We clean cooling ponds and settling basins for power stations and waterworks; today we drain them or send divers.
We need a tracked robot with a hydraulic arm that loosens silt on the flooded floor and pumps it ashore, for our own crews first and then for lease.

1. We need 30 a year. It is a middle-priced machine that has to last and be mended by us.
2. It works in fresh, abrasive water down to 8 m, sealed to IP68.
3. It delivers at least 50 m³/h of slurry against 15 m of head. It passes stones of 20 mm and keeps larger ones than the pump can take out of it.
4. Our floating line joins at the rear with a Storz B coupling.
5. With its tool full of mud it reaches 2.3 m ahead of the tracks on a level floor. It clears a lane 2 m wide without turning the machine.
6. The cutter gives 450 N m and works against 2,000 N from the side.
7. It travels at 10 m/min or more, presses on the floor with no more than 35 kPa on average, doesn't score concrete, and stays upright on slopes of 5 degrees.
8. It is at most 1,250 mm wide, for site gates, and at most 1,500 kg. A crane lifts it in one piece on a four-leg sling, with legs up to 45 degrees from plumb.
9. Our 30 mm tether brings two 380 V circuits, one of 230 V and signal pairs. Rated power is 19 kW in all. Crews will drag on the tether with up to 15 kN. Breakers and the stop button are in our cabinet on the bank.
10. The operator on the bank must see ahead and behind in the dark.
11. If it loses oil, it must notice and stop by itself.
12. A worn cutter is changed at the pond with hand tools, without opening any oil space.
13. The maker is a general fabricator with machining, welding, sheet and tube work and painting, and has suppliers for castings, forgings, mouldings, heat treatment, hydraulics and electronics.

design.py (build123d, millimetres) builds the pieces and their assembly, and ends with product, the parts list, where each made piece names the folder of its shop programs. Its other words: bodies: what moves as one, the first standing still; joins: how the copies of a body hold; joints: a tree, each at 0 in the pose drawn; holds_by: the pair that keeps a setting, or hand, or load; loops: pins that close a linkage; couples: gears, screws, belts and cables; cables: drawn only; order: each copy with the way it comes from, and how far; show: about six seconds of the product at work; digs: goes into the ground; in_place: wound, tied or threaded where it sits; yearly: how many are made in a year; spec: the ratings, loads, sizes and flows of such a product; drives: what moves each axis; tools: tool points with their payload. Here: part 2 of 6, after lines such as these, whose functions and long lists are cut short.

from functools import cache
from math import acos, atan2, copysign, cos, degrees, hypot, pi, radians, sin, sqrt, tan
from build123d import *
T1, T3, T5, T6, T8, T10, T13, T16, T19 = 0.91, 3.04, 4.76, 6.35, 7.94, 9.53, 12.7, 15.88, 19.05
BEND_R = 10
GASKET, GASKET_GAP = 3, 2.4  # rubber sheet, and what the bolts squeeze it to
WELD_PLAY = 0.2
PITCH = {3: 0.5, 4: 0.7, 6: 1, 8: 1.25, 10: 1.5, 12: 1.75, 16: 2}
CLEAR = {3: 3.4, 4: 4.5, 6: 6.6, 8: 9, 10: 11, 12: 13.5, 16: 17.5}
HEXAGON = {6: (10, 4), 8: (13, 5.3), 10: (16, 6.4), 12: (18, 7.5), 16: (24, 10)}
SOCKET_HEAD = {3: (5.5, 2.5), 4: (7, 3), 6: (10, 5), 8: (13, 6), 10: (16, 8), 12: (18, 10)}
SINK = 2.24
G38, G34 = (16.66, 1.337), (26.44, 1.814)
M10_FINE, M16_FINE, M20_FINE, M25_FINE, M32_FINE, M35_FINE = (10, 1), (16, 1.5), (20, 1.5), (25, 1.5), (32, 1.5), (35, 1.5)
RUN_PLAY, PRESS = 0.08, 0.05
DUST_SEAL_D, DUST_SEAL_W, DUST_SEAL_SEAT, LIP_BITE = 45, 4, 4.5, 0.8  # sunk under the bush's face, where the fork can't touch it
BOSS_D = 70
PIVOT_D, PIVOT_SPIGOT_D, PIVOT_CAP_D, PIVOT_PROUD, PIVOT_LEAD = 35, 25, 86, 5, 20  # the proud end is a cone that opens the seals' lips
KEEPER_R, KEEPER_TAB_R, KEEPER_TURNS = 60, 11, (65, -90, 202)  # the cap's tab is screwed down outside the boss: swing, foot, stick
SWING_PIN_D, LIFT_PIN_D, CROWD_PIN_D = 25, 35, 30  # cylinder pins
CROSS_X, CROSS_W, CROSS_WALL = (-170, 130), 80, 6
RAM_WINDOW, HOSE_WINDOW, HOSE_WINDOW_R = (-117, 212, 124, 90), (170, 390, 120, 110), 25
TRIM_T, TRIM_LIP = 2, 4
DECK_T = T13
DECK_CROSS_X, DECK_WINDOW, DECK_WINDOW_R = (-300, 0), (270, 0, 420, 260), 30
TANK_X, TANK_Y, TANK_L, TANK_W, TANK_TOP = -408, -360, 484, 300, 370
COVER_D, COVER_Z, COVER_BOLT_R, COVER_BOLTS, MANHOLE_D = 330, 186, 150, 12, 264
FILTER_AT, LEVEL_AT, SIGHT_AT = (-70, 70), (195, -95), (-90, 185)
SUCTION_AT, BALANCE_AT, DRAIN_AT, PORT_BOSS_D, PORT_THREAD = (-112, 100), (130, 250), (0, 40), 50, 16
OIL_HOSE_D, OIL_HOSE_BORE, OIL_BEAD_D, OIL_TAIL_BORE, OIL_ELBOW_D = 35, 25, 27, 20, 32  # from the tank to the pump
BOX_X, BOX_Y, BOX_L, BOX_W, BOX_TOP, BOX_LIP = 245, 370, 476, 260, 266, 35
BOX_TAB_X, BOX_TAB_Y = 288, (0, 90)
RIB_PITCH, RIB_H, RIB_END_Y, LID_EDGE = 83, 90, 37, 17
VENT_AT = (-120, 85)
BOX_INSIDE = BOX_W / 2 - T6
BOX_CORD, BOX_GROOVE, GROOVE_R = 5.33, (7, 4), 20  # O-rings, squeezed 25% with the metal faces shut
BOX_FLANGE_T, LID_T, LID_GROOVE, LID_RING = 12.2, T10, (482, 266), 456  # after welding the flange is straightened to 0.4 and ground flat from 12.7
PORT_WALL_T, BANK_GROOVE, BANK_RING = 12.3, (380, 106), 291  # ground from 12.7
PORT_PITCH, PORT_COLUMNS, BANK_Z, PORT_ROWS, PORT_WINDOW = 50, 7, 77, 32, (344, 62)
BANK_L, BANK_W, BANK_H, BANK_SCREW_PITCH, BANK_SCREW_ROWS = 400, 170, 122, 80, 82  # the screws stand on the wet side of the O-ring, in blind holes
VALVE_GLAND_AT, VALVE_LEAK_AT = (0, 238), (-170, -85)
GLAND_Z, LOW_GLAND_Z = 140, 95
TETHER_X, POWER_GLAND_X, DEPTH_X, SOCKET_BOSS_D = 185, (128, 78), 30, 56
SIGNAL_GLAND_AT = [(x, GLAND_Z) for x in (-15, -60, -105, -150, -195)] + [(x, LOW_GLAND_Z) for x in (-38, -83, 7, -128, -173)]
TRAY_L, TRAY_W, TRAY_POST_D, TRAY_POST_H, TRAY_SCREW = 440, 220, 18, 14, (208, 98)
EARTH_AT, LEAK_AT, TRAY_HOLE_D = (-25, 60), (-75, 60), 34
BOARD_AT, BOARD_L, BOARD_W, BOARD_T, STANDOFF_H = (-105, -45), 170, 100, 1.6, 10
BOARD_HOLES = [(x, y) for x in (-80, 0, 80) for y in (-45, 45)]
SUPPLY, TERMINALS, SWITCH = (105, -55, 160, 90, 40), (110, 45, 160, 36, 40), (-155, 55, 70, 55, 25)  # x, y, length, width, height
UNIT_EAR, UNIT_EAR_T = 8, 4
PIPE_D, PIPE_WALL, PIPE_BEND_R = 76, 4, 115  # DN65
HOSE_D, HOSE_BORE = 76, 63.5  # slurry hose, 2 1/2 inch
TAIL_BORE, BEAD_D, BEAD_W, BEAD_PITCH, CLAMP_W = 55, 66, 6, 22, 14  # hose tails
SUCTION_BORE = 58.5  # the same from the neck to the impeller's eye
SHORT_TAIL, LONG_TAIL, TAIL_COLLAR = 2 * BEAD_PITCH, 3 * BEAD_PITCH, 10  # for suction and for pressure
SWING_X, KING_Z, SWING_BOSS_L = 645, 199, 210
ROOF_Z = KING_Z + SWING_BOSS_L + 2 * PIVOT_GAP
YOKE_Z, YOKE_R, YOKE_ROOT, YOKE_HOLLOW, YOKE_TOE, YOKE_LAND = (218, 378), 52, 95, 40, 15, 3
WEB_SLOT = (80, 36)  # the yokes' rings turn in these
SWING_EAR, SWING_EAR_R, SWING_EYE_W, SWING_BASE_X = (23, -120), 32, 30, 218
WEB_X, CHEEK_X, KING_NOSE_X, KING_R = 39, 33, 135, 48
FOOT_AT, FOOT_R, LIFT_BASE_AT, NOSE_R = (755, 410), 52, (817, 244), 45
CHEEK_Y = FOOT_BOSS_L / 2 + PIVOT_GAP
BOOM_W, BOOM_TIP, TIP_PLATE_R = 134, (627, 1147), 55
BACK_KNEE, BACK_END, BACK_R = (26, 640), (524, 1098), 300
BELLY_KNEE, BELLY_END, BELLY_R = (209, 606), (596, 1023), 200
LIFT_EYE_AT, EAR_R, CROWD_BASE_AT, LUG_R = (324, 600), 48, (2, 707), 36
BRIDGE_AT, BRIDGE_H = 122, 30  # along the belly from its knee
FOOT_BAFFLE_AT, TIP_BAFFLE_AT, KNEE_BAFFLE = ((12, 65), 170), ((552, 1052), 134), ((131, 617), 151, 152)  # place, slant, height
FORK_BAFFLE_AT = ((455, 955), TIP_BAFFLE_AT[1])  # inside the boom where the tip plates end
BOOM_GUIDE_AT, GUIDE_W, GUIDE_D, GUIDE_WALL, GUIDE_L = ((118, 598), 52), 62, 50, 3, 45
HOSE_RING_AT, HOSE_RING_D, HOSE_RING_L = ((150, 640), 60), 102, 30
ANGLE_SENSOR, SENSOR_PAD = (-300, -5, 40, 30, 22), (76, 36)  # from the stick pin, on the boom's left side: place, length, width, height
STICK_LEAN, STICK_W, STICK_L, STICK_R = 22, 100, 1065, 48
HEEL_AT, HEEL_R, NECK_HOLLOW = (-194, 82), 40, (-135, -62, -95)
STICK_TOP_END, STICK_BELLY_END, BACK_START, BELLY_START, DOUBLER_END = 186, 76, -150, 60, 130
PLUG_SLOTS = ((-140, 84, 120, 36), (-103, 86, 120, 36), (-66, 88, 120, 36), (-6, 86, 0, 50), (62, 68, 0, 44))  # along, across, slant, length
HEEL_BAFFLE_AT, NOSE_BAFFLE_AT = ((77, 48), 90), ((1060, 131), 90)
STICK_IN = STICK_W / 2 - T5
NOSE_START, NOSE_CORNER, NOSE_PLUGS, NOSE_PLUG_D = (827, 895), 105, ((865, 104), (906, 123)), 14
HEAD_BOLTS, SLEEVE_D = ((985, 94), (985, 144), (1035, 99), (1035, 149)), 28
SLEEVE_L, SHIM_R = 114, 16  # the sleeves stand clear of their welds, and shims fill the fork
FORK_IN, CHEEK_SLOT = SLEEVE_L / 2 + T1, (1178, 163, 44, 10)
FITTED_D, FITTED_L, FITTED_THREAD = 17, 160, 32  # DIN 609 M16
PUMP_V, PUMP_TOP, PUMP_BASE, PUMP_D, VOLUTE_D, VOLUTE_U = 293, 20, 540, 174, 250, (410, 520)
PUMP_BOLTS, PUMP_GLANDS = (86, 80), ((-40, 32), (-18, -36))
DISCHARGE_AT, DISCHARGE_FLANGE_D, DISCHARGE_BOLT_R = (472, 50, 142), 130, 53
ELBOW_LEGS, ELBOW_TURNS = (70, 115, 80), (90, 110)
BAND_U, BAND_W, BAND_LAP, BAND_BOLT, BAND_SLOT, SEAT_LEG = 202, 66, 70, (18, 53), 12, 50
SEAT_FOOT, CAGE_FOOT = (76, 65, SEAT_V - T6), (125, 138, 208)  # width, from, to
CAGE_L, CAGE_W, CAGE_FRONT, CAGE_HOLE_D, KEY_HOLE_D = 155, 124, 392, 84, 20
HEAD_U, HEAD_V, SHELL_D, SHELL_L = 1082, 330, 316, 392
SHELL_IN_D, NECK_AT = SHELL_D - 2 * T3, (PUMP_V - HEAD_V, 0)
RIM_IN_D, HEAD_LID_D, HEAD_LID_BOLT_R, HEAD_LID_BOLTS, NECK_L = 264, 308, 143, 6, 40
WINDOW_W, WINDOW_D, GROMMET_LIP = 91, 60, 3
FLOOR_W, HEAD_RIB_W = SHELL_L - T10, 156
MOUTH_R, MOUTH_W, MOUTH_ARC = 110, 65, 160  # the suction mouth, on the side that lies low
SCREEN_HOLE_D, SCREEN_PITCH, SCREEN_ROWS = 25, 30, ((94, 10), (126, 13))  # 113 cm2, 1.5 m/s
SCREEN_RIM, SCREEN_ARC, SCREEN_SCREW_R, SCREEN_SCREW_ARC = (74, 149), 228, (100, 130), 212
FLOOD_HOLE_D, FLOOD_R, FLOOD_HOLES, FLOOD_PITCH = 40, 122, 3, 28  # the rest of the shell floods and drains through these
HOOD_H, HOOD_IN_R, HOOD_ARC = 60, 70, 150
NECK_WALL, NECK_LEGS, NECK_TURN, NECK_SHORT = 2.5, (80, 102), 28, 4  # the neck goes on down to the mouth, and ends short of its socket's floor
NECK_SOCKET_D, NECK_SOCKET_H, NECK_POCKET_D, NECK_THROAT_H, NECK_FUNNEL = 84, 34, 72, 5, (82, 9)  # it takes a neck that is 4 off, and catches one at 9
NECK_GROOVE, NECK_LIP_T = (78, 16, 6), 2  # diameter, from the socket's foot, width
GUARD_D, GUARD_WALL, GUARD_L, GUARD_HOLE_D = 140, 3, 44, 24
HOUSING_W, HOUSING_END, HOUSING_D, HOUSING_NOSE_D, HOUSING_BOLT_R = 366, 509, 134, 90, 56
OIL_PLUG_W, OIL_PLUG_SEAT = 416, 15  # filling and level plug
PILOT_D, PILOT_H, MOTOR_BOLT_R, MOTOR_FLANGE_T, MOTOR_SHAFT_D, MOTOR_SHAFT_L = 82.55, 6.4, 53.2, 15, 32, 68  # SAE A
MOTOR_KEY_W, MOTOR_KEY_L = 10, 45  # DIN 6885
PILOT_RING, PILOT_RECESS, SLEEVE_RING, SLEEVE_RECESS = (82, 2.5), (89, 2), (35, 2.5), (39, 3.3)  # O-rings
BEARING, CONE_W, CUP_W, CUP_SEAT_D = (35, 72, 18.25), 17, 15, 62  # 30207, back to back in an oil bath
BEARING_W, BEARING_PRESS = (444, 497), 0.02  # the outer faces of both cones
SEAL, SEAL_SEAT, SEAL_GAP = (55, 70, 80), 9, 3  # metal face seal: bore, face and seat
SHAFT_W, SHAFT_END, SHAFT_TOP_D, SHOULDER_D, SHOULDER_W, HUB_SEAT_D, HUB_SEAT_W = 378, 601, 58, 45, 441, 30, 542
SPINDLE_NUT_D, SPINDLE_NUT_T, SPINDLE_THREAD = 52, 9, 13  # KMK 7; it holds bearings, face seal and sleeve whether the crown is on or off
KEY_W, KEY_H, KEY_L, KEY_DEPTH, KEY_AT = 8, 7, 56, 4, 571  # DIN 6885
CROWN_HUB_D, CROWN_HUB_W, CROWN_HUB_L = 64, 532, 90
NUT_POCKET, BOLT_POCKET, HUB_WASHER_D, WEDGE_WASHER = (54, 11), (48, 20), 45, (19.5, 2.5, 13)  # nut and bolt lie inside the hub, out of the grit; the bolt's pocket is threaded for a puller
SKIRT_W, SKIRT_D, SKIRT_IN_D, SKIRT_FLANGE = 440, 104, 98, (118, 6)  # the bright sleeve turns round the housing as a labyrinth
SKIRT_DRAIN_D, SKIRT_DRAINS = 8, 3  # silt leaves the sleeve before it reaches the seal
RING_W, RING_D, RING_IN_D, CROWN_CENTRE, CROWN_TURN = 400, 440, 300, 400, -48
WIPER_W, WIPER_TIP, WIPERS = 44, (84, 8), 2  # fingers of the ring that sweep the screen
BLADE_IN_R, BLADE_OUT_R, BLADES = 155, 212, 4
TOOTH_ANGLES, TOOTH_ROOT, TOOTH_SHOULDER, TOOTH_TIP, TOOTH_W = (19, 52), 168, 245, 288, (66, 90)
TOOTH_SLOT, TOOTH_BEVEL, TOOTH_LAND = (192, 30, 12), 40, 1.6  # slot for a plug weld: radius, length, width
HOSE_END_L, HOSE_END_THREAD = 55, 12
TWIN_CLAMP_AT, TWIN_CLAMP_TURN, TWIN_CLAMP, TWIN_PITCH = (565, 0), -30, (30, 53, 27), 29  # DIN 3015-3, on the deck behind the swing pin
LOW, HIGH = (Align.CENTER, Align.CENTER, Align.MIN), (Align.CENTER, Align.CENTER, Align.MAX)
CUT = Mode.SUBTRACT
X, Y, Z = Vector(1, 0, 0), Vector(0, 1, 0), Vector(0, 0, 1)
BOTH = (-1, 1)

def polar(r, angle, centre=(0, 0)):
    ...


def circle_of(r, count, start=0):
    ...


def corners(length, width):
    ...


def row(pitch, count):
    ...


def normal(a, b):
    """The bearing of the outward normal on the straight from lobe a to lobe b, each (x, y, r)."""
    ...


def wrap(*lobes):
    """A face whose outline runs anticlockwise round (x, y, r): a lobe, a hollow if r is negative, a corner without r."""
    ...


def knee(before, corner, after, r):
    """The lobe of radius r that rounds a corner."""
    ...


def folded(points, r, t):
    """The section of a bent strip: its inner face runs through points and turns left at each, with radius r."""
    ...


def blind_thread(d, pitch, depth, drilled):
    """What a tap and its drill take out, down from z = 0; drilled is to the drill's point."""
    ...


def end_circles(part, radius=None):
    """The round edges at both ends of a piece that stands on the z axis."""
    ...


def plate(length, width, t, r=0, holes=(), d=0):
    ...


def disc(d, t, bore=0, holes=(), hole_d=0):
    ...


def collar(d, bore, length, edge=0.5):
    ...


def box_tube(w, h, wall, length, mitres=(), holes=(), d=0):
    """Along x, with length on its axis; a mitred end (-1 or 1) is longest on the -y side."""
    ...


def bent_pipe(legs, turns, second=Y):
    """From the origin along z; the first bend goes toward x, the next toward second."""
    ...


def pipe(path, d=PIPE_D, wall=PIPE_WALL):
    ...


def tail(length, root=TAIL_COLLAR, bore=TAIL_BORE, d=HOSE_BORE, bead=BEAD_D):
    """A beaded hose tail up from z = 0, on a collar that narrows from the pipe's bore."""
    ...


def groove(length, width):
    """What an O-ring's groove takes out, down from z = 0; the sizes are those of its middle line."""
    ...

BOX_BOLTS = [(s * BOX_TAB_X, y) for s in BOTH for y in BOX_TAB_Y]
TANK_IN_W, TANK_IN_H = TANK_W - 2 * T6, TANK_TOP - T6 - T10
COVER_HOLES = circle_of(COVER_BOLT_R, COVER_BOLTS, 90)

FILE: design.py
def make_tank_wall():
    with BuildPart() as piece:
        with BuildSketch():
            with Locations((0, T10 + TANK_IN_H / 2)):
                Rectangle(TANK_L, TANK_IN_H)
            with Locations(BALANCE_AT):
                Circle(G34[0] / 2, mode=CUT)
        extrude(amount=T6)
    return piece.part


def tank_end(port):
    with BuildPart() as piece:
        with BuildSketch():
            side, top = TANK_IN_W / 2 - WELD_PLAY / 2, T10 + TANK_IN_H - WELD_PLAY / 2
            add(wrap((-side, T10), (side, T10), (side, top), (BEND_R - side, top - BEND_R, BEND_R)))
            with Locations(port):
                Circle(G34[0] / 2, mode=CUT)
        extrude(amount=T6)
    return piece.part


def make_tank_back():
    return tank_end(DRAIN_AT)


def make_tank_front():
    return tank_end(SIGHT_AT)


@cache
def make_port_boss():
    """Welded behind each port of the tank, and tapped with it."""
    return disc(PORT_BOSS_D, T10, G34[0])


def make_cover_ring():
    return disc(COVER_D, T10, MANHOLE_D + 6, COVER_HOLES, 8)


def make_cover_gasket():
    return disc(COVER_D, GASKET, MANHOLE_D + 6, COVER_HOLES, CLEAR[8])


def make_tank_cover():
    return disc(COVER_D, T5, 0, COVER_HOLES, CLEAR[8])


# Sealed boxes; +y is the inboard side

BOX_IN_L, WALL_H = BOX_L - 2 * T6, BOX_TOP - T10
BOX_SECTION = [(-BOX_IN_L / 2, BOX_INSIDE), (-BOX_IN_L / 2, -BOX_INSIDE), (BOX_IN_L / 2, -BOX_INSIDE), (BOX_IN_L / 2, BOX_INSIDE)]
LID_L, LID_W = BOX_L + 2 * BOX_LIP, BOX_W + 2 * BOX_LIP
LID_BOLTS = [(x, s * (LID_W / 2 - LID_EDGE)) for s in BOTH for x in (LID_EDGE - LID_L / 2, *row(RIB_PITCH, 5), LID_L / 2 - LID_EDGE)] \
    + [(s * (LID_L / 2 - LID_EDGE), y) for s in BOTH for y in row(2 * RIB_END_Y, 3)]
PORT_X, PORT_Z = row(PORT_PITCH, PORT_COLUMNS), [BANK_Z + z for z in row(PORT_ROWS, 2)]
BANK_SCREWS = [(x, BANK_Z + z) for x in row(BANK_SCREW_PITCH, 5) for z in row(BANK_SCREW_ROWS, 2)]
GLAND_THREADS = [((TETHER_X, GLAND_Z), M32_FINE), ((DEPTH_X, GLAND_Z), M20_FINE), *(((x, GLAND_Z), M25_FINE) for x in POWER_GLAND_X),
                 *((at, M20_FINE) for at in SIGNAL_GLAND_AT)]
TRAY_SCREWS = corners(2 * TRAY_SCREW[0], 2 * TRAY_SCREW[1])
BOARD_SCREWS = [(BOARD_AT[0] + x, BOARD_AT[1] + y) for x, y in BOARD_HOLES]
UNIT_SCREWS = [(x + s * (length / 2 + UNIT_EAR), y) for x, y, length, _, _ in (SUPPLY, TERMINALS, SWITCH) for s in BOTH]


@cache
def make_box_floor():
    with BuildPart() as piece:
        with BuildSketch():
            with Locations((0, 3)):
                RectangleRounded(BOX_L + 14, BOX_W + 20, 6)
            with Locations((0, sum(BOX_TAB_Y) / 2)):
                RectangleRounded(2 * BOX_TAB_X + 32, BOX_TAB_Y[1] - BOX_TAB_Y[0] + 32, 12)
            with Locations(*BOX_BOLTS):
                Circle(CLEAR[10] / 2, mode=CUT)
        extrude(amount=T10)
    return piece.part


@cache
def make_box_wall():
    with BuildPart() as piece:
        extrude(folded(BOX_SECTION, BEND_R, T6), WALL_H / 2, both=True)
    return piece.part


def port_wall(t):
    with BuildPart() as piece:
        with BuildSketch():
            with Locations((0, T10 + WALL_H / 2)):
                Rectangle(BOX_L, WALL_H)
            with Locations((0, BANK_Z)):
                RectangleRounded(*PORT_WINDOW, 12, mode=CUT)
            with Locations(*BANK_SCREWS):
                Circle(CLEAR[8] / 2, mode=CUT)
            with Locations(VALVE_GLAND_AT):
                Circle(M20_FINE[0] / 2, mode=CUT)
        extrude(amount=t)
    return piece.part


def make_port_wall():
    """Thick enough to stay flat without ribs; the valve bank and its O-ring bear on its ground inner face."""
    return port_wall(PORT_WALL_T)


def make_gland_wall():
    with BuildPart() as piece:
        with BuildSketch():
            with Locations((0, T10 + WALL_H / 2)):
                Rectangle(BOX_L, WALL_H)
            for at, (d, _) in GLAND_THREADS:
                with Locations(at):
                    Circle(d / 2, mode=CUT)
        extrude(amount=T6)
    return piece.part


def box_flange(t):
    with BuildPart() as piece:
        add(plate(LID_L, LID_W, t, 8, LID_BOLTS, 8))
        with BuildSketch():
            RectangleRounded(BOX_IN_L, 2 * BOX_INSIDE, BEND_R)
        extrude(amount=t, mode=CUT)
    return piece.part


@cache
def make_box_flange():
    return box_flange(BOX_FLANGE_T)


def lid_blank():
    with BuildPart() as piece:
        add(plate(LID_L, LID_W, LID_T, 8, LID_BOLTS, CLEAR[8]))
        with Locations(VENT_AT):
            Hole(M20_FINE[0] / 2)
    return piece.part


@cache
def make_box_lid():
    """Bolted metal to metal; its O-ring lies inside the bolts, lightly stretched so that it stays in the groove."""
    with BuildPart() as piece:
        add(lid_blank())
        with Locations(Plane((0, 0, 0), x_dir=X, z_dir=-Z)):
            add(groove(*LID_GROOVE), mode=CUT)
    return piece.part


def make_socket_boss():
    """Welded behind the tether's socket, and tapped with the wall."""
    return disc(SOCKET_BOSS_D, T10, M32_FINE[0])


@cache
def make_box_rib():
    with BuildPart() as piece:
        with BuildSketch():
            Polygon((0, -RIB_H), (6, -RIB_H), (BOX_LIP - 3, -6), (BOX_LIP - 3, 0), (8, 0), (0, -8), align=None)
        extrude(amount=T5)
    return piece.part


@cache
def make_tray_post():
    with BuildPart() as piece:
        add(disc(TRAY_POST_D, TRAY_POST_H, 6))
        chamfer(end_circles(piece, TRAY_POST_D / 2), 0.3)
    return piece.part


def make_tray():
    with BuildPart() as piece:
        add(plate(TRAY_L, TRAY_W, T5, 6, TRAY_SCREWS, CLEAR[6]))
        for d, holes in ((3, BOARD_SCREWS), (4, UNIT_SCREWS), (TRAY_HOLE_D, (EARTH_AT, LEAK_AT))):
            with Locations(*holes):
                Hole(d / 2)
    return piece.part


def make_control_board():
    return plate(BOARD_L, BOARD_W, BOARD_T, 0, BOARD_HOLES, 3.2)


# Kingpost; the level plates are measured from the swing axis

def make_kingpost_floor():
    with BuildPart() as piece:
        with BuildSketch():
            side = CHEEK_Y + T16 - 8
            add(wrap((0, 0, KING_R), (*SWING_EAR, SWING_EAR_R), (KING_NOSE_X - 8, -side, 8), (KING_NOSE_X - 8, side, 8), (CHEEK_X + 4, side, 8)))
            Circle(PIVOT_D / 2, mode=CUT)
            with Locations(SWING_EAR):
                Circle(SWING_PIN_D / 2, mode=CUT)
        extrude(amount=T19)
    return piece.part


ROOF_KEEPER, KEEPER, TIP_KEEPER = (polar(KEEPER_R, turn) for turn in KEEPER_TURNS)


def make_kingpost_roof():
    with BuildPart() as piece:
        with BuildSketch():
            add(wrap((0, 0, KING_R), (CHEEK_X, -CHEEK_Y), (WEB_X + T10, -CHEEK_Y), (WEB_X + T10, CHEEK_Y), (CHEEK_X, CHEEK_Y)))
            Circle(PIVOT_D / 2, mode=CUT)
            with Locations(ROOF_KEEPER):
                Circle(4, mode=CUT)
        extrude(amount=T19)
    return piece.part


def make_kingpost_web():
    with BuildPart() as piece:
        with BuildSketch():
            Rectangle(2 * CHEEK_Y, ROOF_Z - KING_Z)
            with Locations(*((0, z + (T19 - KING_Z - ROOF_Z) / 2) for z in YOKE_Z)):
                RectangleRounded(*WEB_SLOT, 6, mode=CUT)
        extrude(amount=T10)
    return piece.part


KING_TUBE_L = 2 * CHEEK_Y


def make_kingpost_tube():
    """Boxes in web and cheeks, which carry the swing torque from the ear up to the boom's foot. Its corners are welded to the web,
    and its ends to the cheeks with 8 mm fillets, before the floor goes on."""
    return box_tube(CROSS_W, CROSS_W, CROSS_WALL, KING_TUBE_L)


def make_swing_ear():
    with BuildPart() as piece:
        with BuildSketch():
            side = -CHEEK_Y - T16
            add(wrap((*SWING_EAR, SWING_EAR_R), (KING_NOSE_X - 30, side - 8), (KING_NOSE_X - 30, side), (CHEEK_X, side), (CHEEK_X, side + 6),
                     (CHEEK_X - 14, side + 6)))
            with Locations(SWING_EAR):
                Circle(SWING_PIN_D / 2, mode=CUT)
        extrude(amount=T13)
    return piece.part


LIFT_BASE = (LIFT_BASE_AT[0] - FOOT_AT[0], LIFT_BASE_AT[1] - FOOT_AT[1])


@cache
def make_kingpost_cheek():
    """Measured from the boom's foot pin."""
    with BuildPart() as piece:
        with BuildSketch():
            back, top = SWING_X + CHEEK_X - FOOT_AT[0], ROOF_Z + T19 - FOOT_AT[1]
            add(wrap((back, KING_Z - FOOT_AT[1]), (*LIFT_BASE, NOSE_R), (150, -52, -95), (0, 0, FOOT_R), (back + 6, top, 6)))
            Circle(PIVOT_D / 2, mode=CUT)
            with Locations(LIFT_BASE):
                Circle(LIFT_PIN_D / 2, mode=CUT)
            with Locations(KEEPER):
                Circle(4, mode=CUT)
        extrude(amount=T16)
    return piece.part


# Boom

BACK_FOOT = polar(FOOT_R, normal((*BACK_KNEE, 0), (0, 0, FOOT_R)))
BELLY_FOOT = polar(FOOT_R, normal((0, 0, FOOT_R), (*BELLY_KNEE, 0)))
BOOM_IN = BOOM_W / 2 - T5


def boom_outline():
    return wrap((0, 0, FOOT_R), knee(BELLY_FOOT, BELLY_KNEE, BELLY_END, -BELLY_R), BELLY_END, BACK_END, knee(BACK_END, BACK_KNEE, BACK_FOOT, BACK_R))


def inward(points, t):
    """The line of one bend that lies t to the left of points."""
    a, b, c = (Vector(p) for p in points)
    first, last = Z.cross((b - a).normalized()), Z.cross((c - b).normalized())
    return [tuple(p)[:2] for p in (a + first * t, b + (first + last) * (t / (1 + first.dot(last))), c + last * t)]


BACK_SECTION, BELLY_SECTION = inward((BACK_END, BACK_KNEE, BACK_FOOT), T5), [BELLY_END, BELLY_KNEE, BELLY_FOOT]


@cache
def make_boom_side():
    with BuildPart() as piece:
        with BuildSketch():
            add(boom_outline())
            Circle((BOSS_D + WELD_PLAY) / 2, mode=CUT)
        extrude(amount=T5)
    return piece.part


def make_boom_back():
    with BuildPart() as piece:
        extrude(folded(BACK_SECTION, BACK_R - T5, T5), BOOM_IN, both=True)
    return piece.part


def make_boom_belly():
    with BuildPart() as piece:
        extrude(folded(BELLY_SECTION, BELLY_R, T5), BOOM_IN, both=True)
    return piece.part


def between(at, slant, *walls):
    """Middle, slant and height of a baffle that fills the room between two walls, each given by two points of its outer face."""
    way, reaches = Vector(polar(1, slant)), []
    for a, b in walls:
        square = Z.cross((Vector(b) - Vector(a)).normalized())
        gaps = [(Vector(a) - Vector(at) - Z.cross(way) * s * T5 / 2).dot(square) for s in BOTH]
        reaches.append(min(((gap - copysign(T5, gap)) / way.dot(square) for gap in gaps), key=abs))
    return polar(sum(reaches) / 2, slant, at), slant, round(abs(reaches[0] - reaches[1]) - WELD_PLAY / 2, 1)


BOOM_BAFFLES = (between(*FOOT_BAFFLE_AT, (BACK_FOOT, BACK_KNEE), (BELLY_FOOT, BELLY_KNEE)), KNEE_BAFFLE,
                *(between(*at, (BACK_KNEE, BACK_END), (BELLY_KNEE, BELLY_END)) for at in (TIP_BAFFLE_AT, FORK_BAFFLE_AT)))


def baffle(height, width):
    """The end baffles are welded all round, so that boom and stick stay dry inside."""
    return plate(height, width, T5)


def make_foot_baffle():
    return baffle(BOOM_BAFFLES[0][2], 2 * BOOM_IN)


def make_knee_baffle():
    return baffle(BOOM_BAFFLES[1][2], 2 * BOOM_IN)


def make_tip_baffle():
    return baffle(BOOM_BAFFLES[2][2], 2 * BOOM_IN)


def make_fork_baffle():
    """With the tip baffle it keeps the box square when the stick twists the fork; welded all round through the open tip."""
    return baffle(BOOM_BAFFLES[3][2], 2 * BOOM_IN)


@cache
def make_boom_ear():
    with BuildPart() as piece:
        with BuildSketch():
            add(wrap((170, 470, 8), (*LIFT_EYE_AT, EAR_R), (290, 690, 15), (180, 700, 30), (95, 610, 30), (80, 520, 20)))
            with Locations(LIFT_EYE_AT):
                Circle(LIFT_PIN_D / 2, mode=CUT)
        extrude(amount=T13)
    return piece.part


def make_ear_bridge():
    return plate(BRIDGE_H, BOOM_W, T5)


@cache
def make_boom_lug():
    with BuildPart() as piece:
        with BuildSketch():
            add(wrap((0, 520), (60, 520), (200, 765), (180, 792), (*CROWD_BASE_AT, LUG_R)))
            add(boom_outline(), mode=CUT)
            with Locations(CROWD_BASE_AT):
                Circle(CROWD_PIN_D / 2, mode=CUT)
        extrude(amount=T13)
    return piece.part


TIP_SLANT = 46


@cache
def make_tip_plate():
    """Measured from the stick pin, x along the boom's upper leg."""
    with BuildPart() as piece:
        with BuildSketch():
            add(wrap((0, 0, TIP_PLATE_R), (-245, 36, 5), (-215, -10, -8), (-245, -60, 5)))
            Circle(PIVOT_D / 2, mode=CUT)
            with Locations(TIP_KEEPER):
                Circle(4, mode=CUT)
            with Locations((-175, -8)):
                SlotOverall(50, 14, 55, mode=CUT)
        extrude(amount=T13)
    return piece.part


@cache
def make_hose_guide():
    return box_tube(GUIDE_W, GUIDE_D, GUIDE_WALL, GUIDE_L)


def make_hose_ring():
    return disc(HOSE_RING_D, HOSE_RING_L, HOSE_RING_D - 2 * PIPE_WALL)


SENSOR_SCREWS = [(s * (ANGLE_SENSOR[2] / 2 + UNIT_EAR), 0) for s in BOTH]


def make_sensor_pad():
    return plate(*SENSOR_PAD, T10, 4, SENSOR_SCREWS, 4)


# Stick

STICK_TOP = (STICK_L, STICK_TOP_END), polar(HEEL_R, normal((STICK_L, STICK_TOP_END, 0), (*HEEL_AT, HEEL_R)), HEEL_AT)
STICK_BELLY = (STICK_L, STICK_BELLY_END), polar(STICK_R, normal((0, 0, STICK_R), (STICK_L, STICK_BELLY_END, 0)))


def along(line, u):
    """The point of a line at that distance along the stick."""
    (u1, v1), (u0, v0) = line
    return u, v0 + (v1 - v0) * (u - u0) / (u1 - u0)


def slope(line):
    return degrees(atan2(line[0][1] - line[1][1], line[0][0] - line[1][0]))


STICK_BACK_L, STICK_BELLY_L = STICK_L - BACK_START, STICK_L - BELLY_START
STICK_BAFFLES = [between(*at, STICK_TOP, STICK_BELLY) for at in (HEEL_BAFFLE_AT, NOSE_BAFFLE_AT)]


@cache
def make_stick_side():
    with BuildPart() as piece:
        with BuildSketch():
            add(wrap((0, 0, STICK_R), STICK_BELLY[0], STICK_TOP[0], (*HEEL_AT, HEEL_R), NECK_HOLLOW))
            Circle((BOSS_D + WELD_PLAY) / 2, mode=CUT)
            with Locations(HEEL_AT):
                Circle(CROWD_PIN_D / 2, mode=CUT)
            with Locations(*HEAD_BOLTS):
                Circle((SLEEVE_D + WELD_PLAY) / 2, mode=CUT)
        extrude(amount=T5)
    return piece.part


@cache
def make_nose_doubler():
    with BuildPart() as piece:
        with BuildSketch():
            add(wrap(along(STICK_BELLY, NOSE_START[0]), STICK_BELLY[0], STICK_TOP[0], along(STICK_TOP, NOSE_START[1]), (NOSE_START[0], NOSE_CORNER)))
            for d, holes in ((SLEEVE_D + WELD_PLAY, HEAD_BOLTS), (NOSE_PLUG_D, NOSE_PLUGS)):
                with Locations(*holes):
                    Circle(d / 2, mode=CUT)
        extrude(amount=T3)
    return piece.part


@cache
def make_heel_doubler():
    with BuildPart() as piece:
        with BuildSketch():
            add(wrap((0, 0, STICK_R), along(STICK_BELLY, DOUBLER_END - 50), (DOUBLER_END, 46), along(STICK_TOP, DOUBLER_END), (*HEEL_AT, HEEL_R), NECK_HOLLOW))
            Circle((BOSS_D + WELD_PLAY) / 2, mode=CUT)
            with Locations(HEEL_AT):
                Circle(CROWD_PIN_D / 2, mode=CUT)
            for u, v, slant, length in PLUG_SLOTS:
                with Locations((u, v)):
                    SlotOverall(length, 10, slant, mode=CUT)
        extrude(amount=T6)
    return piece.part


def make_stick_back():
    return plate(STICK_BACK_L, 2 * STICK_IN, T5)


def make_stick_belly():
    return plate(STICK_BELLY_L, 2 * STICK_IN, T5)


def make_heel_baffle():
    return baffle(STICK_BAFFLES[0][2], 2 * STICK_IN)


def make_nose_baffle():
    return baffle(STICK_BAFFLES[1][2], 2 * STICK_IN)


@cache
def make_bolt_sleeve():
    return collar(SLEEVE_D, FITTED_D, SLEEVE_L)


@cache
def make_head_shim():
    """Its thickness is chosen at assembly to fill the fork."""
    with BuildPart() as piece:
        with BuildSketch():
            add(wrap(*((*HEAD_BOLTS[k], SHIM_R) for k in (0, 2, 3, 1))))
            with Locations(*HEAD_BOLTS):
                Circle(FITTED_D / 2 + 0.5, mode=CUT)
        extrude(amount=T1)
    return piece.part


def mount_foot(width, low, high, slot_v):
    with BuildPart() as piece:
        with BuildSketch():
            add(wrap((8 - width / 2, low + 8, 8), (width / 2 - 8, low + 8, 8), (width / 2, high), (-width / 2, high)))
            with Locations((0, slot_v)):
                SlotOverall(46, 11, 0 if width > high - low else 90, mode=CUT)
        extrude(amount=T6)
    return piece.part


@cache
def make_seat_foot():
    return mount_foot(*SEAT_FOOT, 108)


@cache
def make_cage_foot():
    return mount_foot(*CAGE_FOOT, 184)


SEAT_SECTION = [(T6 - PUMP_D / 2, SEAT_LEG), (T6 - PUMP_D / 2, 0), (PUMP_D / 2 - T6, 0), (PUMP_D / 2 - T6, SEAT_LEG)]
SEAT_BOLTS = [(s * PUMP_D / 2, PUMP_D / 2 - BAND_BOLT[1], k * BAND_BOLT[0]) for s in BOTH for k in BOTH]


def make_band_seat():
    with BuildPart() as piece:
        extrude(folded(SEAT_SECTION, BEND_R, T6), BAND_W / 2, both=True)
        with Locations(*SEAT_BOLTS):
            Cylinder(3, 2 * T6, rotation=(0, 90, 0), mode=CUT)
    return piece.part


def make_pump_band():
    """Its slots let it be pressed down on the pump before the bolts are tightened."""
    with BuildPart() as piece:
        with BuildSketch():
            r = PUMP_D / 2
            add(wrap((r + T5, -BAND_LAP), (0, 0, r + T5), (-r - T5, -BAND_LAP), (-r, -BAND_LAP), (0, 0, -r), (r, -BAND_LAP)))
        extrude(amount=BAND_W / 2, both=True)
        with BuildSketch(Plane.YZ):
            with Locations(*((-BAND_BOLT[1], s * BAND_BOLT[0]) for s in BOTH)):
                SlotOverall(BAND_SLOT, CLEAR[6])
        extrude(amount=PUMP_D, both=True, mode=CUT)
    return piece.part


CAGE_SECTION = [(T6, CAGE_FRONT), (T6, CAGE_FOOT[2] + T6), (CAGE_L, CAGE_FOOT[2] + T6)]


def make_pump_cage():
    with BuildPart() as piece:
        extrude(folded(CAGE_SECTION, BEND_R, T6), CAGE_W / 2, both=True)
        with Locations(Plane((0, PUMP_V, 0), x_dir=Y, z_dir=X)):
            Cylinder(CAGE_HOLE_D / 2, T6, align=LOW, mode=CUT)
            with Locations(*corners(*PUMP_BOLTS)):
                Cylinder(CLEAR[10] / 2, T6, align=LOW, mode=CUT)
    return piece.part


def make_cage_end():
    """From the pump's axis. Its four holes let the key through to the pump's screws."""
    with BuildPart() as piece:
        with BuildSketch():
            back = CAGE_FOOT[2] + T6
            with Locations(((back + CAGE_FRONT) / 2 - PUMP_V, 0)):
                Rectangle(CAGE_FRONT - back, CAGE_W)
            Circle(CAGE_HOLE_D / 2, mode=CUT)
            with Locations(*corners(*PUMP_BOLTS)):
                Circle(KEY_HOLE_D / 2, mode=CUT)
        extrude(amount=T6)
    return piece.part


def make_cage_front():
    return plate(CAGE_L, CAGE_W, T6, 3)


DISCHARGE_BOLTS = circle_of(DISCHARGE_BOLT_R, 4, 45)


def make_elbow_flange():
    return disc(DISCHARGE_FLANGE_D, T13, PIPE_D + WELD_PLAY, DISCHARGE_BOLTS, CLEAR[10])


def make_elbow_gasket():
    return disc(DISCHARGE_FLANGE_D, GASKET, PIPE_D - 2 * PIPE_WALL, DISCHARGE_BOLTS, CLEAR[10])


def make_outlet_elbow():
    return pipe(bent_pipe(ELBOW_LEGS, ELBOW_TURNS))


def make_hose_tail():
    return tail(LONG_TAIL)


# Cutter head

HEAD_LID_HOLES, HOUSING_BOLTS = circle_of(HEAD_LID_BOLT_R, HEAD_LID_BOLTS, 30), circle_of(HOUSING_BOLT_R, 8, 22.5)
MOTOR_BOLTS = circle_of(MOTOR_BOLT_R, 2)
SHAFT_THREAD, HOUSING_FLANGE_T = 28, FLOOR_W - HOUSING_W
SOCKET_DEPTH = HOUSING_W + MOTOR_SHAFT_L + 2 - SHAFT_W
DRIVE_SLOT_L = SOCKET_DEPTH - 2
CUP_SEATS = BEARING_W[0] + BEARING[2], BEARING_W[1] - BEARING[2]
SEAL_W, SEAL_HALF = HOUSING_END + SEAL_GAP / 2, SEAL_SEAT + SEAL_GAP / 2
SCREEN_HOLES = [polar(r, 180 + angle) for r, count in SCREEN_ROWS for angle in row(degrees(SCREEN_PITCH / r), count)]
SCREEN_SCREWS = [polar(r, 180 + angle) for r in SCREEN_SCREW_R for angle in row(SCREEN_SCREW_ARC, 2)]
HOOD_W, HOOD_R = FLOOR_W - HOOD_H, (SHELL_IN_D - WELD_PLAY) / 2
HOOD_LEG = round(sqrt(HOOD_R ** 2 - (HOOD_IN_R + T3) ** 2), 1)
NECK_SHIFT = 2 * PIPE_BEND_R * (1 - cos(radians(NECK_TURN))) + NECK_LEGS[1] * sin(radians(NECK_TURN))
NECK_JOG = 2 * PIPE_BEND_R * sin(radians(NECK_TURN)) + NECK_LEGS[1] * cos(radians(NECK_TURN))
NECK_RUN = (*NECK_LEGS, round(NECK_L + HOOD_W - T3 - NECK_THROAT_H - NECK_SHORT - NECK_LEGS[0] - NECK_JOG))
NECK_END = (NECK_AT[0] - NECK_SHIFT, 0)


def make_head_shell():
    with BuildPart() as piece:
        add(disc(SHELL_D, SHELL_L, SHELL_IN_D))
        with BuildSketch(Plane.XZ):
            with Locations((0, WINDOW_W)):
                Circle(WINDOW_D / 2)
        extrude(amount=-SHELL_D, mode=CUT)
    return piece.part


def make_head_rim():
    return disc(SHELL_IN_D - WELD_PLAY, T10, RIM_IN_D, HEAD_LID_HOLES, 8)


def make_head_rib():
    """Keeps the shell round where the cheeks end."""
    return disc(SHELL_IN_D - WELD_PLAY, T6, RIM_IN_D)


def make_head_lid():
    with BuildPart() as piece:
        add(disc(HEAD_LID_D, T3, 0, HEAD_LID_HOLES, CLEAR[8]))
        with Locations(NECK_AT):
            Hole((HOSE_BORE + WELD_PLAY) / 2)
    return piece.part


def make_suction_neck():
    """Steps aside past the motor and plugs into the hood's socket; it comes out with the lid."""
    return pipe(bent_pipe(NECK_RUN, (NECK_TURN, NECK_TURN), -X.rotate(Axis.Y, NECK_TURN)), HOSE_BORE, NECK_WALL)


def make_head_floor():
    """Carries the spindle; beside the mouth the hood's wall ties its middle to the shell."""
    with BuildPart() as piece:
        add(disc(SHELL_IN_D - WELD_PLAY, T10, HOUSING_NOSE_D + 0.4, HOUSING_BOLTS, CLEAR[10]))
        with BuildSketch():
            SlotArc(Edge.make_three_point_arc(*(polar(MOUTH_R, 180 + angle) for angle in row(MOUTH_ARC / 2, 3))), MOUTH_W)
            with Locations(*(polar(FLOOD_R, angle) for angle in row(FLOOD_PITCH, FLOOD_HOLES))):
                Circle(FLOOD_HOLE_D / 2)
            with Locations(*SCREEN_SCREWS):
                Circle(3)
        extrude(amount=T10, mode=CUT)
    return piece.part


def make_inlet_screen():
    """The suction draws it on to the floor. With the crown off, four screws free it and open the hood."""
    with BuildPart() as piece:
        with BuildSketch() as outline:
            Circle(SCREEN_RIM[1])
            Circle(SCREEN_RIM[0], mode=CUT)
            Polygon((0, 0), *(polar(SHELL_D, angle) for angle in row(180 - SCREEN_ARC / 2, 3)), align=None, mode=CUT)
            fillet([v for v in outline.vertices() if abs(v.Y) > 1], 5)
            with Locations(*SCREEN_HOLES):
                Circle(SCREEN_HOLE_D / 2, mode=CUT)
        extrude(amount=T5)
        with Locations(*((x, y, T5) for x, y in SCREEN_SCREWS)):
            CounterSinkHole(CLEAR[6] / 2, SINK * 6 / 2, T5, 90)
    return piece.part


def hood_section(leg):
    """The inner face of the hood's wall: round the bearing housing, and straight on to both sides."""
    turn = 180 - HOOD_ARC / 2
    end = polar(leg, turn - 90, polar(HOOD_IN_R, turn))
    return [end, (-HOOD_IN_R / cos(radians(HOOD_ARC / 2)), 0), (end[0], -end[1])]


def make_hood_wall():
    with BuildPart() as piece:
        extrude(folded(hood_section(HOOD_LEG), HOOD_IN_R, T3), HOOD_H / 2, both=True)
    return piece.part


def make_hood_roof():
    with BuildPart() as piece:
        with BuildSketch():
            Circle(HOOD_R)
            left, _, right = hood_section(SHELL_D)
            add(wrap(left, (0, 0, HOOD_IN_R), right), mode=CUT)
            with Locations(NECK_END):
                Circle(NECK_POCKET_D / 2, mode=CUT)
        extrude(amount=T3)
    return piece.part


def make_neck_socket():
    """Up from the hood's roof: a bell mouth, a pocket that leaves the neck room, the seal's groove and a funnel."""
    with BuildPart() as piece:
        with BuildSketch(Plane.XZ):
            outside, pocket, throat = NECK_SOCKET_D / 2, NECK_POCKET_D / 2, SUCTION_BORE / 2
            Polygon((pocket, 0), (outside, 0), (outside, NECK_SOCKET_H), (NECK_FUNNEL[0] / 2, NECK_SOCKET_H), (pocket, NECK_SOCKET_H - NECK_FUNNEL[1]),
                    (pocket, NECK_THROAT_H), (throat, NECK_THROAT_H), (throat, NECK_THROAT_H - 1), align=None)
        revolve(axis=Axis.Z)
        with Locations((0, 0, NECK_GROOVE[1])):
            Cylinder(NECK_GROOVE[0] / 2, NECK_GROOVE[2], align=LOW, mode=CUT)
    return piece.part


def make_seal_guard():
    """Keeps the stream to the mouth off the sleeve's gap; the oil plug is reached through its hole."""
    with BuildPart() as piece:
        add(disc(GUARD_D, GUARD_L, GUARD_D - 2 * GUARD_WALL))
        with Locations(Plane((0, 0, OIL_PLUG_W - SHELL_L), z_dir=-Y)):
            Cylinder(GUARD_HOLE_D / 2, GUARD_D, align=LOW, mode=CUT)
    return piece.part

@cache
def make_head_cheek():
    with BuildPart() as piece:
        with BuildSketch():
            shell = HEAD_V - sqrt((SHELL_D / 2) ** 2 - FORK_IN ** 2)
            add(wrap((966, 76, 8), (1192, 126, 34), (HEAD_U + HEAD_RIB_W + T6, shell), (HEAD_U - 30, shell), (966, 160, 8)))
            with Locations(*HEAD_BOLTS):
                Circle(FITTED_D / 2, mode=CUT)
            with Locations(CHEEK_SLOT[:2]):
                SlotOverall(*CHEEK_SLOT[2:], mode=CUT)
        extrude(amount=T8)
    return piece.part


OIL_PLUG_FACE = Plane((0, 1 - HOUSING_NOSE_D / 2, OIL_PLUG_W), z_dir=-Y)


def make_bearing_housing():
    with BuildPart() as piece:
        with Locations((0, 0, HOUSING_W)):
            Cylinder(HOUSING_D / 2, HOUSING_FLANGE_T, align=LOW)
            Cylinder(HOUSING_NOSE_D / 2, HOUSING_END - HOUSING_W, align=LOW)
            Cylinder(PILOT_D / 2, PILOT_H + 2, align=LOW, mode=CUT)
            Cylinder(BEARING[1] / 2, CUP_SEATS[0] - HOUSING_W, align=LOW, mode=CUT)
            Cylinder(CUP_SEAT_D / 2, HOUSING_END - HOUSING_W, align=LOW, mode=CUT)
        with Locations((0, 0, HOUSING_END)):
            CounterBoreHole(BEARING[1] / 2, SEAL[2] / 2, SEAL_SEAT, HOUSING_END - CUP_SEATS[1])
        chamfer(end_circles(piece, HOUSING_D / 2) + end_circles(piece)[-2:], 0.8)
        with Locations((0, 0, HOUSING_W)):
            Cylinder(PILOT_RECESS[0] / 2, PILOT_RECESS[1], align=LOW, mode=CUT)
        for d, holes in ((12, MOTOR_BOLTS), (10, HOUSING_BOLTS)):
            with Locations(*((x, y, FLOOR_W) for x, y in holes)):
                Hole(d / 2, HOUSING_FLANGE_T)
        with Locations(OIL_PLUG_FACE):
            Cylinder(OIL_PLUG_SEAT / 2, 2, align=LOW, mode=CUT)
            Hole(M10_FINE[0] / 2, 12)
    return piece.part


def make_cutter_shaft():
    with BuildPart() as piece:
        with Locations((0, 0, SHAFT_W)):
            Cylinder(SHAFT_TOP_D / 2, SHOULDER_W - SHAFT_W, align=LOW)
            Cylinder(SHOULDER_D / 2, BEARING_W[0] - SHAFT_W, align=LOW)
            Cylinder((BEARING[0] + BEARING_PRESS) / 2, BEARING_W[1] - 1 - SHAFT_W, align=LOW)
            Cylinder((BEARING[0] - RUN_PLAY) / 2, HUB_SEAT_W - SHAFT_W, align=LOW)
            Cylinder((HUB_SEAT_D - RUN_PLAY / 2) / 2, SHAFT_END - SHAFT_W, align=LOW)
            Cylinder(MOTOR_SHAFT_D / 2, SOCKET_DEPTH, align=LOW, mode=CUT)
        chamfer(end_circles(piece) + [piece.faces().filter_by(Plane.XY).sort_by(Axis.Z)[-2].outer_wire().edge()], 1)
        with Locations((0, 0, SHAFT_END)):
            add(blind_thread(12, PITCH[12], SHAFT_THREAD, SHAFT_THREAD + 9), mode=CUT)
        with BuildSketch(Plane.YZ.offset((HUB_SEAT_D - RUN_PLAY / 2) / 2 - KEY_DEPTH)):
            with Locations((0, KEY_AT)):
                SlotOverall(KEY_L, KEY_W, 90)
        extrude(amount=KEY_DEPTH, mode=CUT)
        with BuildSketch(Plane.YZ):  # slot for the motor's key
            with Locations((0, SHAFT_W)):
                SlotOverall(2 * DRIVE_SLOT_L, MOTOR_KEY_W, 90)
        extrude(amount=SHAFT_TOP_D, mode=CUT)
    return piece.part


BEARING_SPACER = (SHOULDER_D, BEARING[0] + 0.5, BEARING_W[1] - BEARING_W[0] - 2 * CONE_W)


def make_bearing_spacer():
    """Faced at assembly until the bearings have no end play with the spindle nut tight."""
    return collar(*BEARING_SPACER)


SEAL_SPACER = (SHOULDER_D, BEARING[0] + 0.2, SEAL_W + SEAL_HALF - BEARING_W[1])


def make_seal_spacer():
    """Carries the spindle nut's push from the sleeve to the lower cone, sets the face seal's squeeze and shuts the O-ring's recess."""
    return collar(*SEAL_SPACER)


SKIRT_FLOOR = HOUSING_END + SEAL_GAP
SKIRT_HOLES = [Plane((*polar(SKIRT_D / 2, angle), SKIRT_FLOOR - SKIRT_DRAIN_D / 2 - 0.5), z_dir=polar(1, angle)) for angle in row(360 / SKIRT_DRAINS, SKIRT_DRAINS)]


def make_seal_sleeve():
    with BuildPart() as piece:
        with Locations((0, 0, SKIRT_W)):
            Cylinder(SKIRT_D / 2, CROWN_HUB_W - SKIRT_W, align=LOW)
            Cylinder(SKIRT_FLANGE[0] / 2, SKIRT_FLANGE[1], align=LOW)
            Cylinder(SKIRT_IN_D / 2, SKIRT_FLOOR - SKIRT_W, align=LOW, mode=CUT)
            Cylinder(SEAL[2] / 2, SEAL_W + SEAL_HALF - SKIRT_W, align=LOW, mode=CUT)
            Cylinder(SLEEVE_RECESS[0] / 2, SEAL_W + SEAL_HALF + SLEEVE_RECESS[1] - SKIRT_W, align=LOW, mode=CUT)
            Hole(BEARING[0] / 2)
        chamfer(end_circles(piece), 0.8)
        chamfer([e for e in piece.edges().filter_by(GeomType.CIRCLE).sort_by(Axis.Z) if abs(2 * e.radius - SLEEVE_RECESS[0]) < 0.01][0], 0.5)
        with Locations(*SKIRT_HOLES):
            Hole(SKIRT_DRAIN_D / 2, SKIRT_D - SKIRT_IN_D)
    return piece.part


KEYWAY_TO = HUB_SEAT_D / 2 + KEY_H - KEY_DEPTH + 0.3
HUB_FLOOR = CROWN_HUB_L - BOLT_POCKET[1]


def make_crown_hub():
    with BuildPart() as piece:
        Cylinder(CROWN_HUB_D / 2, CROWN_HUB_L, align=LOW)
        Cylinder(NUT_POCKET[0] / 2, NUT_POCKET[1], align=LOW, mode=CUT)
        with Locations((0, 0, CROWN_HUB_L)):
            CounterBoreHole(HUB_SEAT_D / 2, BOLT_POCKET[0] / 2, BOLT_POCKET[1])
        chamfer(end_circles(piece), 0.5)
        Box(KEYWAY_TO, KEY_W, CROWN_HUB_L, align=(Align.MIN, Align.CENTER, Align.MIN), mode=CUT)
    return piece.part


def make_hub_washer():
    return disc(HUB_WASHER_D, T10, CLEAR[12])


def make_crown_ring():
    with BuildPart() as piece:
        with BuildSketch() as outline:
            Circle(RING_D / 2)
            Circle(RING_IN_D / 2, mode=CUT)
            with PolarLocations(0, WIPERS):
                add(wrap((WIPER_TIP[0], 0, WIPER_TIP[1]), (BLADE_IN_R, -WIPER_W / 2), (BLADE_IN_R, WIPER_W / 2)))
            fillet([v for v in outline.vertices() if abs(hypot(v.X, v.Y) - RING_IN_D / 2) < 0.01 and abs(v.Y) > 1], 10)
        extrude(amount=T6)
    return piece.part


@cache
def make_crown_blade():
    """From the crown's centre: x outward, y down the axis."""
    with BuildPart() as piece:
        with BuildSketch():
            Circle(BLADE_OUT_R)
            Circle(BLADE_IN_R, mode=CUT)
            with Locations((CROWN_HUB_D / 2, RING_W + T6 - CROWN_CENTRE)):
                Rectangle(BLADE_OUT_R, BLADE_OUT_R, align=Align.MIN, mode=Mode.INTERSECT)
        extrude(amount=T13)
    return piece.part


TOOTH_EDGE = [(TOOTH_SHOULDER, -TOOTH_W[1] / 2), (TOOTH_TIP, 0), (TOOTH_SHOULDER, TOOTH_W[1] / 2)]


def tooth_blank():
    with BuildPart() as piece:
        with BuildSketch():
            Polygon((TOOTH_ROOT, -TOOTH_W[0] / 2), *TOOTH_EDGE, (TOOTH_ROOT, TOOTH_W[0] / 2), align=None)
            with Locations((TOOTH_SLOT[0], 0)):
                SlotOverall(*TOOTH_SLOT[1:], 90, mode=CUT)
        extrude(amount=T8)
    return piece.part


@cache
def make_cutter_tooth():
    with BuildPart() as piece:
        add(tooth_blank())
        for a, b in zip(TOOTH_EDGE, TOOTH_EDGE[1:]):
            inside = Z.cross((Vector(b) - Vector(a)).normalized())
            split(bisect_by=Plane((*a, TOOTH_LAND), z_dir=inside * sin(radians(TOOTH_BEVEL)) - Z * cos(radians(TOOTH_BEVEL))))
    return piece.part


# Standard parts

@cache
def hex_bolt(d, length):
    with BuildPart() as piece:
        with BuildSketch():
            RegularPolygon(HEXAGON[d][0] / 2, 6, major_radius=False)
        extrude(amount=HEXAGON[d][1])
        Cylinder(d / 2, length, align=HIGH)
    return piece.part


@cache
def cap_screw(d, length):
    with BuildPart() as piece:
        Cylinder(SOCKET_HEAD[d][0] / 2, d, align=LOW)
        Cylinder(d / 2, length, align=HIGH)
        with BuildSketch(Plane.XY.offset(d)):
            RegularPolygon(SOCKET_HEAD[d][1] / 2, 6, major_radius=False)
        extrude(amount=-0.55 * d, mode=CUT)
    return piece.part


@cache
def sunk_screw(d, length):
    with BuildPart() as piece:
        Cone(d / 2, SINK * d / 2, (SINK - 1) * d / 2, align=HIGH)
        Cylinder(d / 2, length, align=HIGH)
        with BuildSketch():
            RegularPolygon(d / 3, 6, major_radius=False)
        extrude(amount=-0.4 * d, mode=CUT)
    return piece.part


@cache
def lock_nut(d):
    flats, height, top = {8: (13, 6.8, 9.2), 16: (24, 14.8, 19.6)}[d]
    with BuildPart() as piece:
        with BuildSketch():
            RegularPolygon(flats / 2, 6, major_radius=False)
        extrude(amount=height)
        Cylinder(0.45 * flats, top, align=LOW)
        Hole(d / 2)
    return piece.part


@cache
def hex_nut(d):
    with BuildPart() as piece:
        with BuildSketch():
            RegularPolygon(HEXAGON[d][0] / 2, 6, major_radius=False)
            Circle(d / 2, mode=CUT)
        extrude(amount=0.9 * d)
    return piece.part


@cache
def o_ring(bore, cord):
    with BuildPart() as piece:
        Torus((bore + cord) / 2, cord / 2)
    return piece.part


@cache
def laid_ring(length, width):
    """An O-ring as it lies in its groove, with z = 0 at the face that squeezes it."""
    path = Pos(Z=-BOX_GROOVE[1] / 2) * Wire.make_rect(length, width)
    path = path.fillet_2d(GROOVE_R, path.vertices())
    with BuildPart() as piece:
        with BuildSketch(Plane(path @ 0, z_dir=path % 0)):
            Circle(BOX_CORD / 2)
        sweep(path=path)
    return piece.part


@cache
def make_pivot_seal():
    """Its lip points outward: it wipes the pin, and lets fresh grease push the old out."""
    with BuildPart() as piece:
        with BuildSketch(Plane.XZ):
            case, lip, w = (DUST_SEAL_D + PRESS) / 2, PIVOT_D / 2 - LIP_BITE, DUST_SEAL_W
            Polygon((lip + 1.3, 0), (case, 0), (case, w), (case - 1.5, w), (case - 1.5, 1.2), (lip + 2.4, 1.2), (lip + 1.2, w), (lip, w), align=None)
        revolve(axis=Axis.Z)
    return piece.part


def make_neck_seal():
    """Drawn as the neck spreads it; the lip's free bore is 55."""
    with BuildPart() as piece:
        with BuildSketch(Plane.XZ):
            (d, low, width), pocket, lip = NECK_GROOVE, NECK_POCKET_D / 2, HOSE_BORE / 2 - LIP_BITE
            top = low + width
            Polygon((pocket, low), ((d + PRESS) / 2, low), ((d + PRESS) / 2, top), (pocket - 0.5, top), (lip, low - 2), (lip + NECK_LIP_T, low - 3), (pocket, top - 3),
                    align=None)
        revolve(axis=Axis.Z)
    return piece.part


def make_spindle_nut():
    with BuildPart() as piece:
        add(collar(SPINDLE_NUT_D, M35_FINE[0], SPINDLE_NUT_T))
        with PolarLocations(SPINDLE_NUT_D / 2, 4, 45):
            Box(4, 5, SPINDLE_NUT_T, align=LOW, mode=CUT)
    return piece.part


def make_twin_clamp():
    """Both halves and the cover plate; the bolt between the hoses draws them shut."""
    length, width, height = TWIN_CLAMP
    with BuildPart() as piece:
        add(plate(length, width, height, 3, [(0, 0)], CLEAR[8]))
        with Locations(*((0, y, height / 2) for y in row(TWIN_PITCH, 2))):
            Cylinder(RAM_HOSE_D / 2, length, rotation=(0, 90, 0), mode=CUT)
    return piece.part


WASHER = {12: (24, 2.5, 13), 16: (30, 3, 17)}


@cache
def washer(d):
    return disc(*WASHER[d])


@cache
def make_head_bolt():
    with BuildPart() as piece:
        add(hex_bolt(16, FITTED_L))
        Cylinder(FITTED_D / 2, FITTED_L - FITTED_THREAD, align=HIGH)
    return piece.part


@cache
def hose_clamp(d):
    with BuildPart() as piece:
        add(disc(d + 3, CLAMP_W, d))
        with Locations((d / 2 + 6.5, 0, CLAMP_W / 2)):
            Cylinder(6, 32, rotation=(90, 0, 0))
    return piece.part


@cache
def hose_cuff(length, d=HOSE_D, bore=HOSE_BORE):
    """The end of a hose, stretched over the beads of its tail."""
    return disc(d, length - 2, bore)


def oil_tail():
    return tail(SHORT_TAIL, 0, OIL_TAIL_BORE, OIL_HOSE_BORE, OIL_BEAD_D)


def edge_trim(length, width, r, t):
    """A rubber channel on the edge of a window in a plate that lies on z = 0."""
    with BuildPart() as piece:
        with BuildSketch(Plane.XY.offset(-TRIM_T)):
            RectangleRounded(length + 2 * TRIM_LIP, width + 2 * TRIM_LIP, r + TRIM_LIP)
            RectangleRounded(length - 2 * TRIM_T, width - 2 * TRIM_T, r - TRIM_T, mode=CUT)
        extrude(amount=t + 2 * TRIM_T)
        with BuildSketch():
            Rectangle(2 * length, 2 * width)
            RectangleRounded(length, width, r, mode=CUT)
        extrude(amount=t, mode=CUT)
    return piece.part


def make_ring_grommet():
    with BuildPart() as piece:
        Cylinder(HOSE_RING_D / 2 - 1, HOSE_RING_L + 2 * GROMMET_LIP)
        Hole(HOSE_RING_D / 2 - PIPE_WALL - TRIM_LIP)
        fillet(end_circles(piece, HOSE_RING_D / 2 - PIPE_WALL - TRIM_LIP), TRIM_T)
        add(Pos(Z=-HOSE_RING_L / 2) * make_hose_ring(), mode=CUT)
    return piece.part


def make_deck_trim():
    return edge_trim(*DECK_WINDOW[2:], DECK_WINDOW_R, DECK_T)


@cache
def make_bulkhead_trim():
    return edge_trim(*HOSE_WINDOW[2:], HOSE_WINDOW_R, T16)


def fitting(thread, length, flats, height, *stages, bore=0):
    """A screwed-in fitting: its thread points to -z; above its hexagon follow stages of (diameter, length)."""
    with BuildPart() as piece:
        Cylinder(thread[0] / 2, length, align=HIGH)
        with BuildSketch():
            RegularPolygon(flats / 2, 6, major_radius=False)
        extrude(amount=height)
        for d, step in stages:
            with Locations((0, 0, height)):
                Cylinder(d / 2, step, align=LOW)
            height += step
        if bore:
            Hole(bore / 2)
    return piece.part


@cache
def make_hose_end():
    return fitting(G38, HOSE_END_THREAD, 22, 24, (14, 4), (22, HOSE_END_L - 28), bore=9)
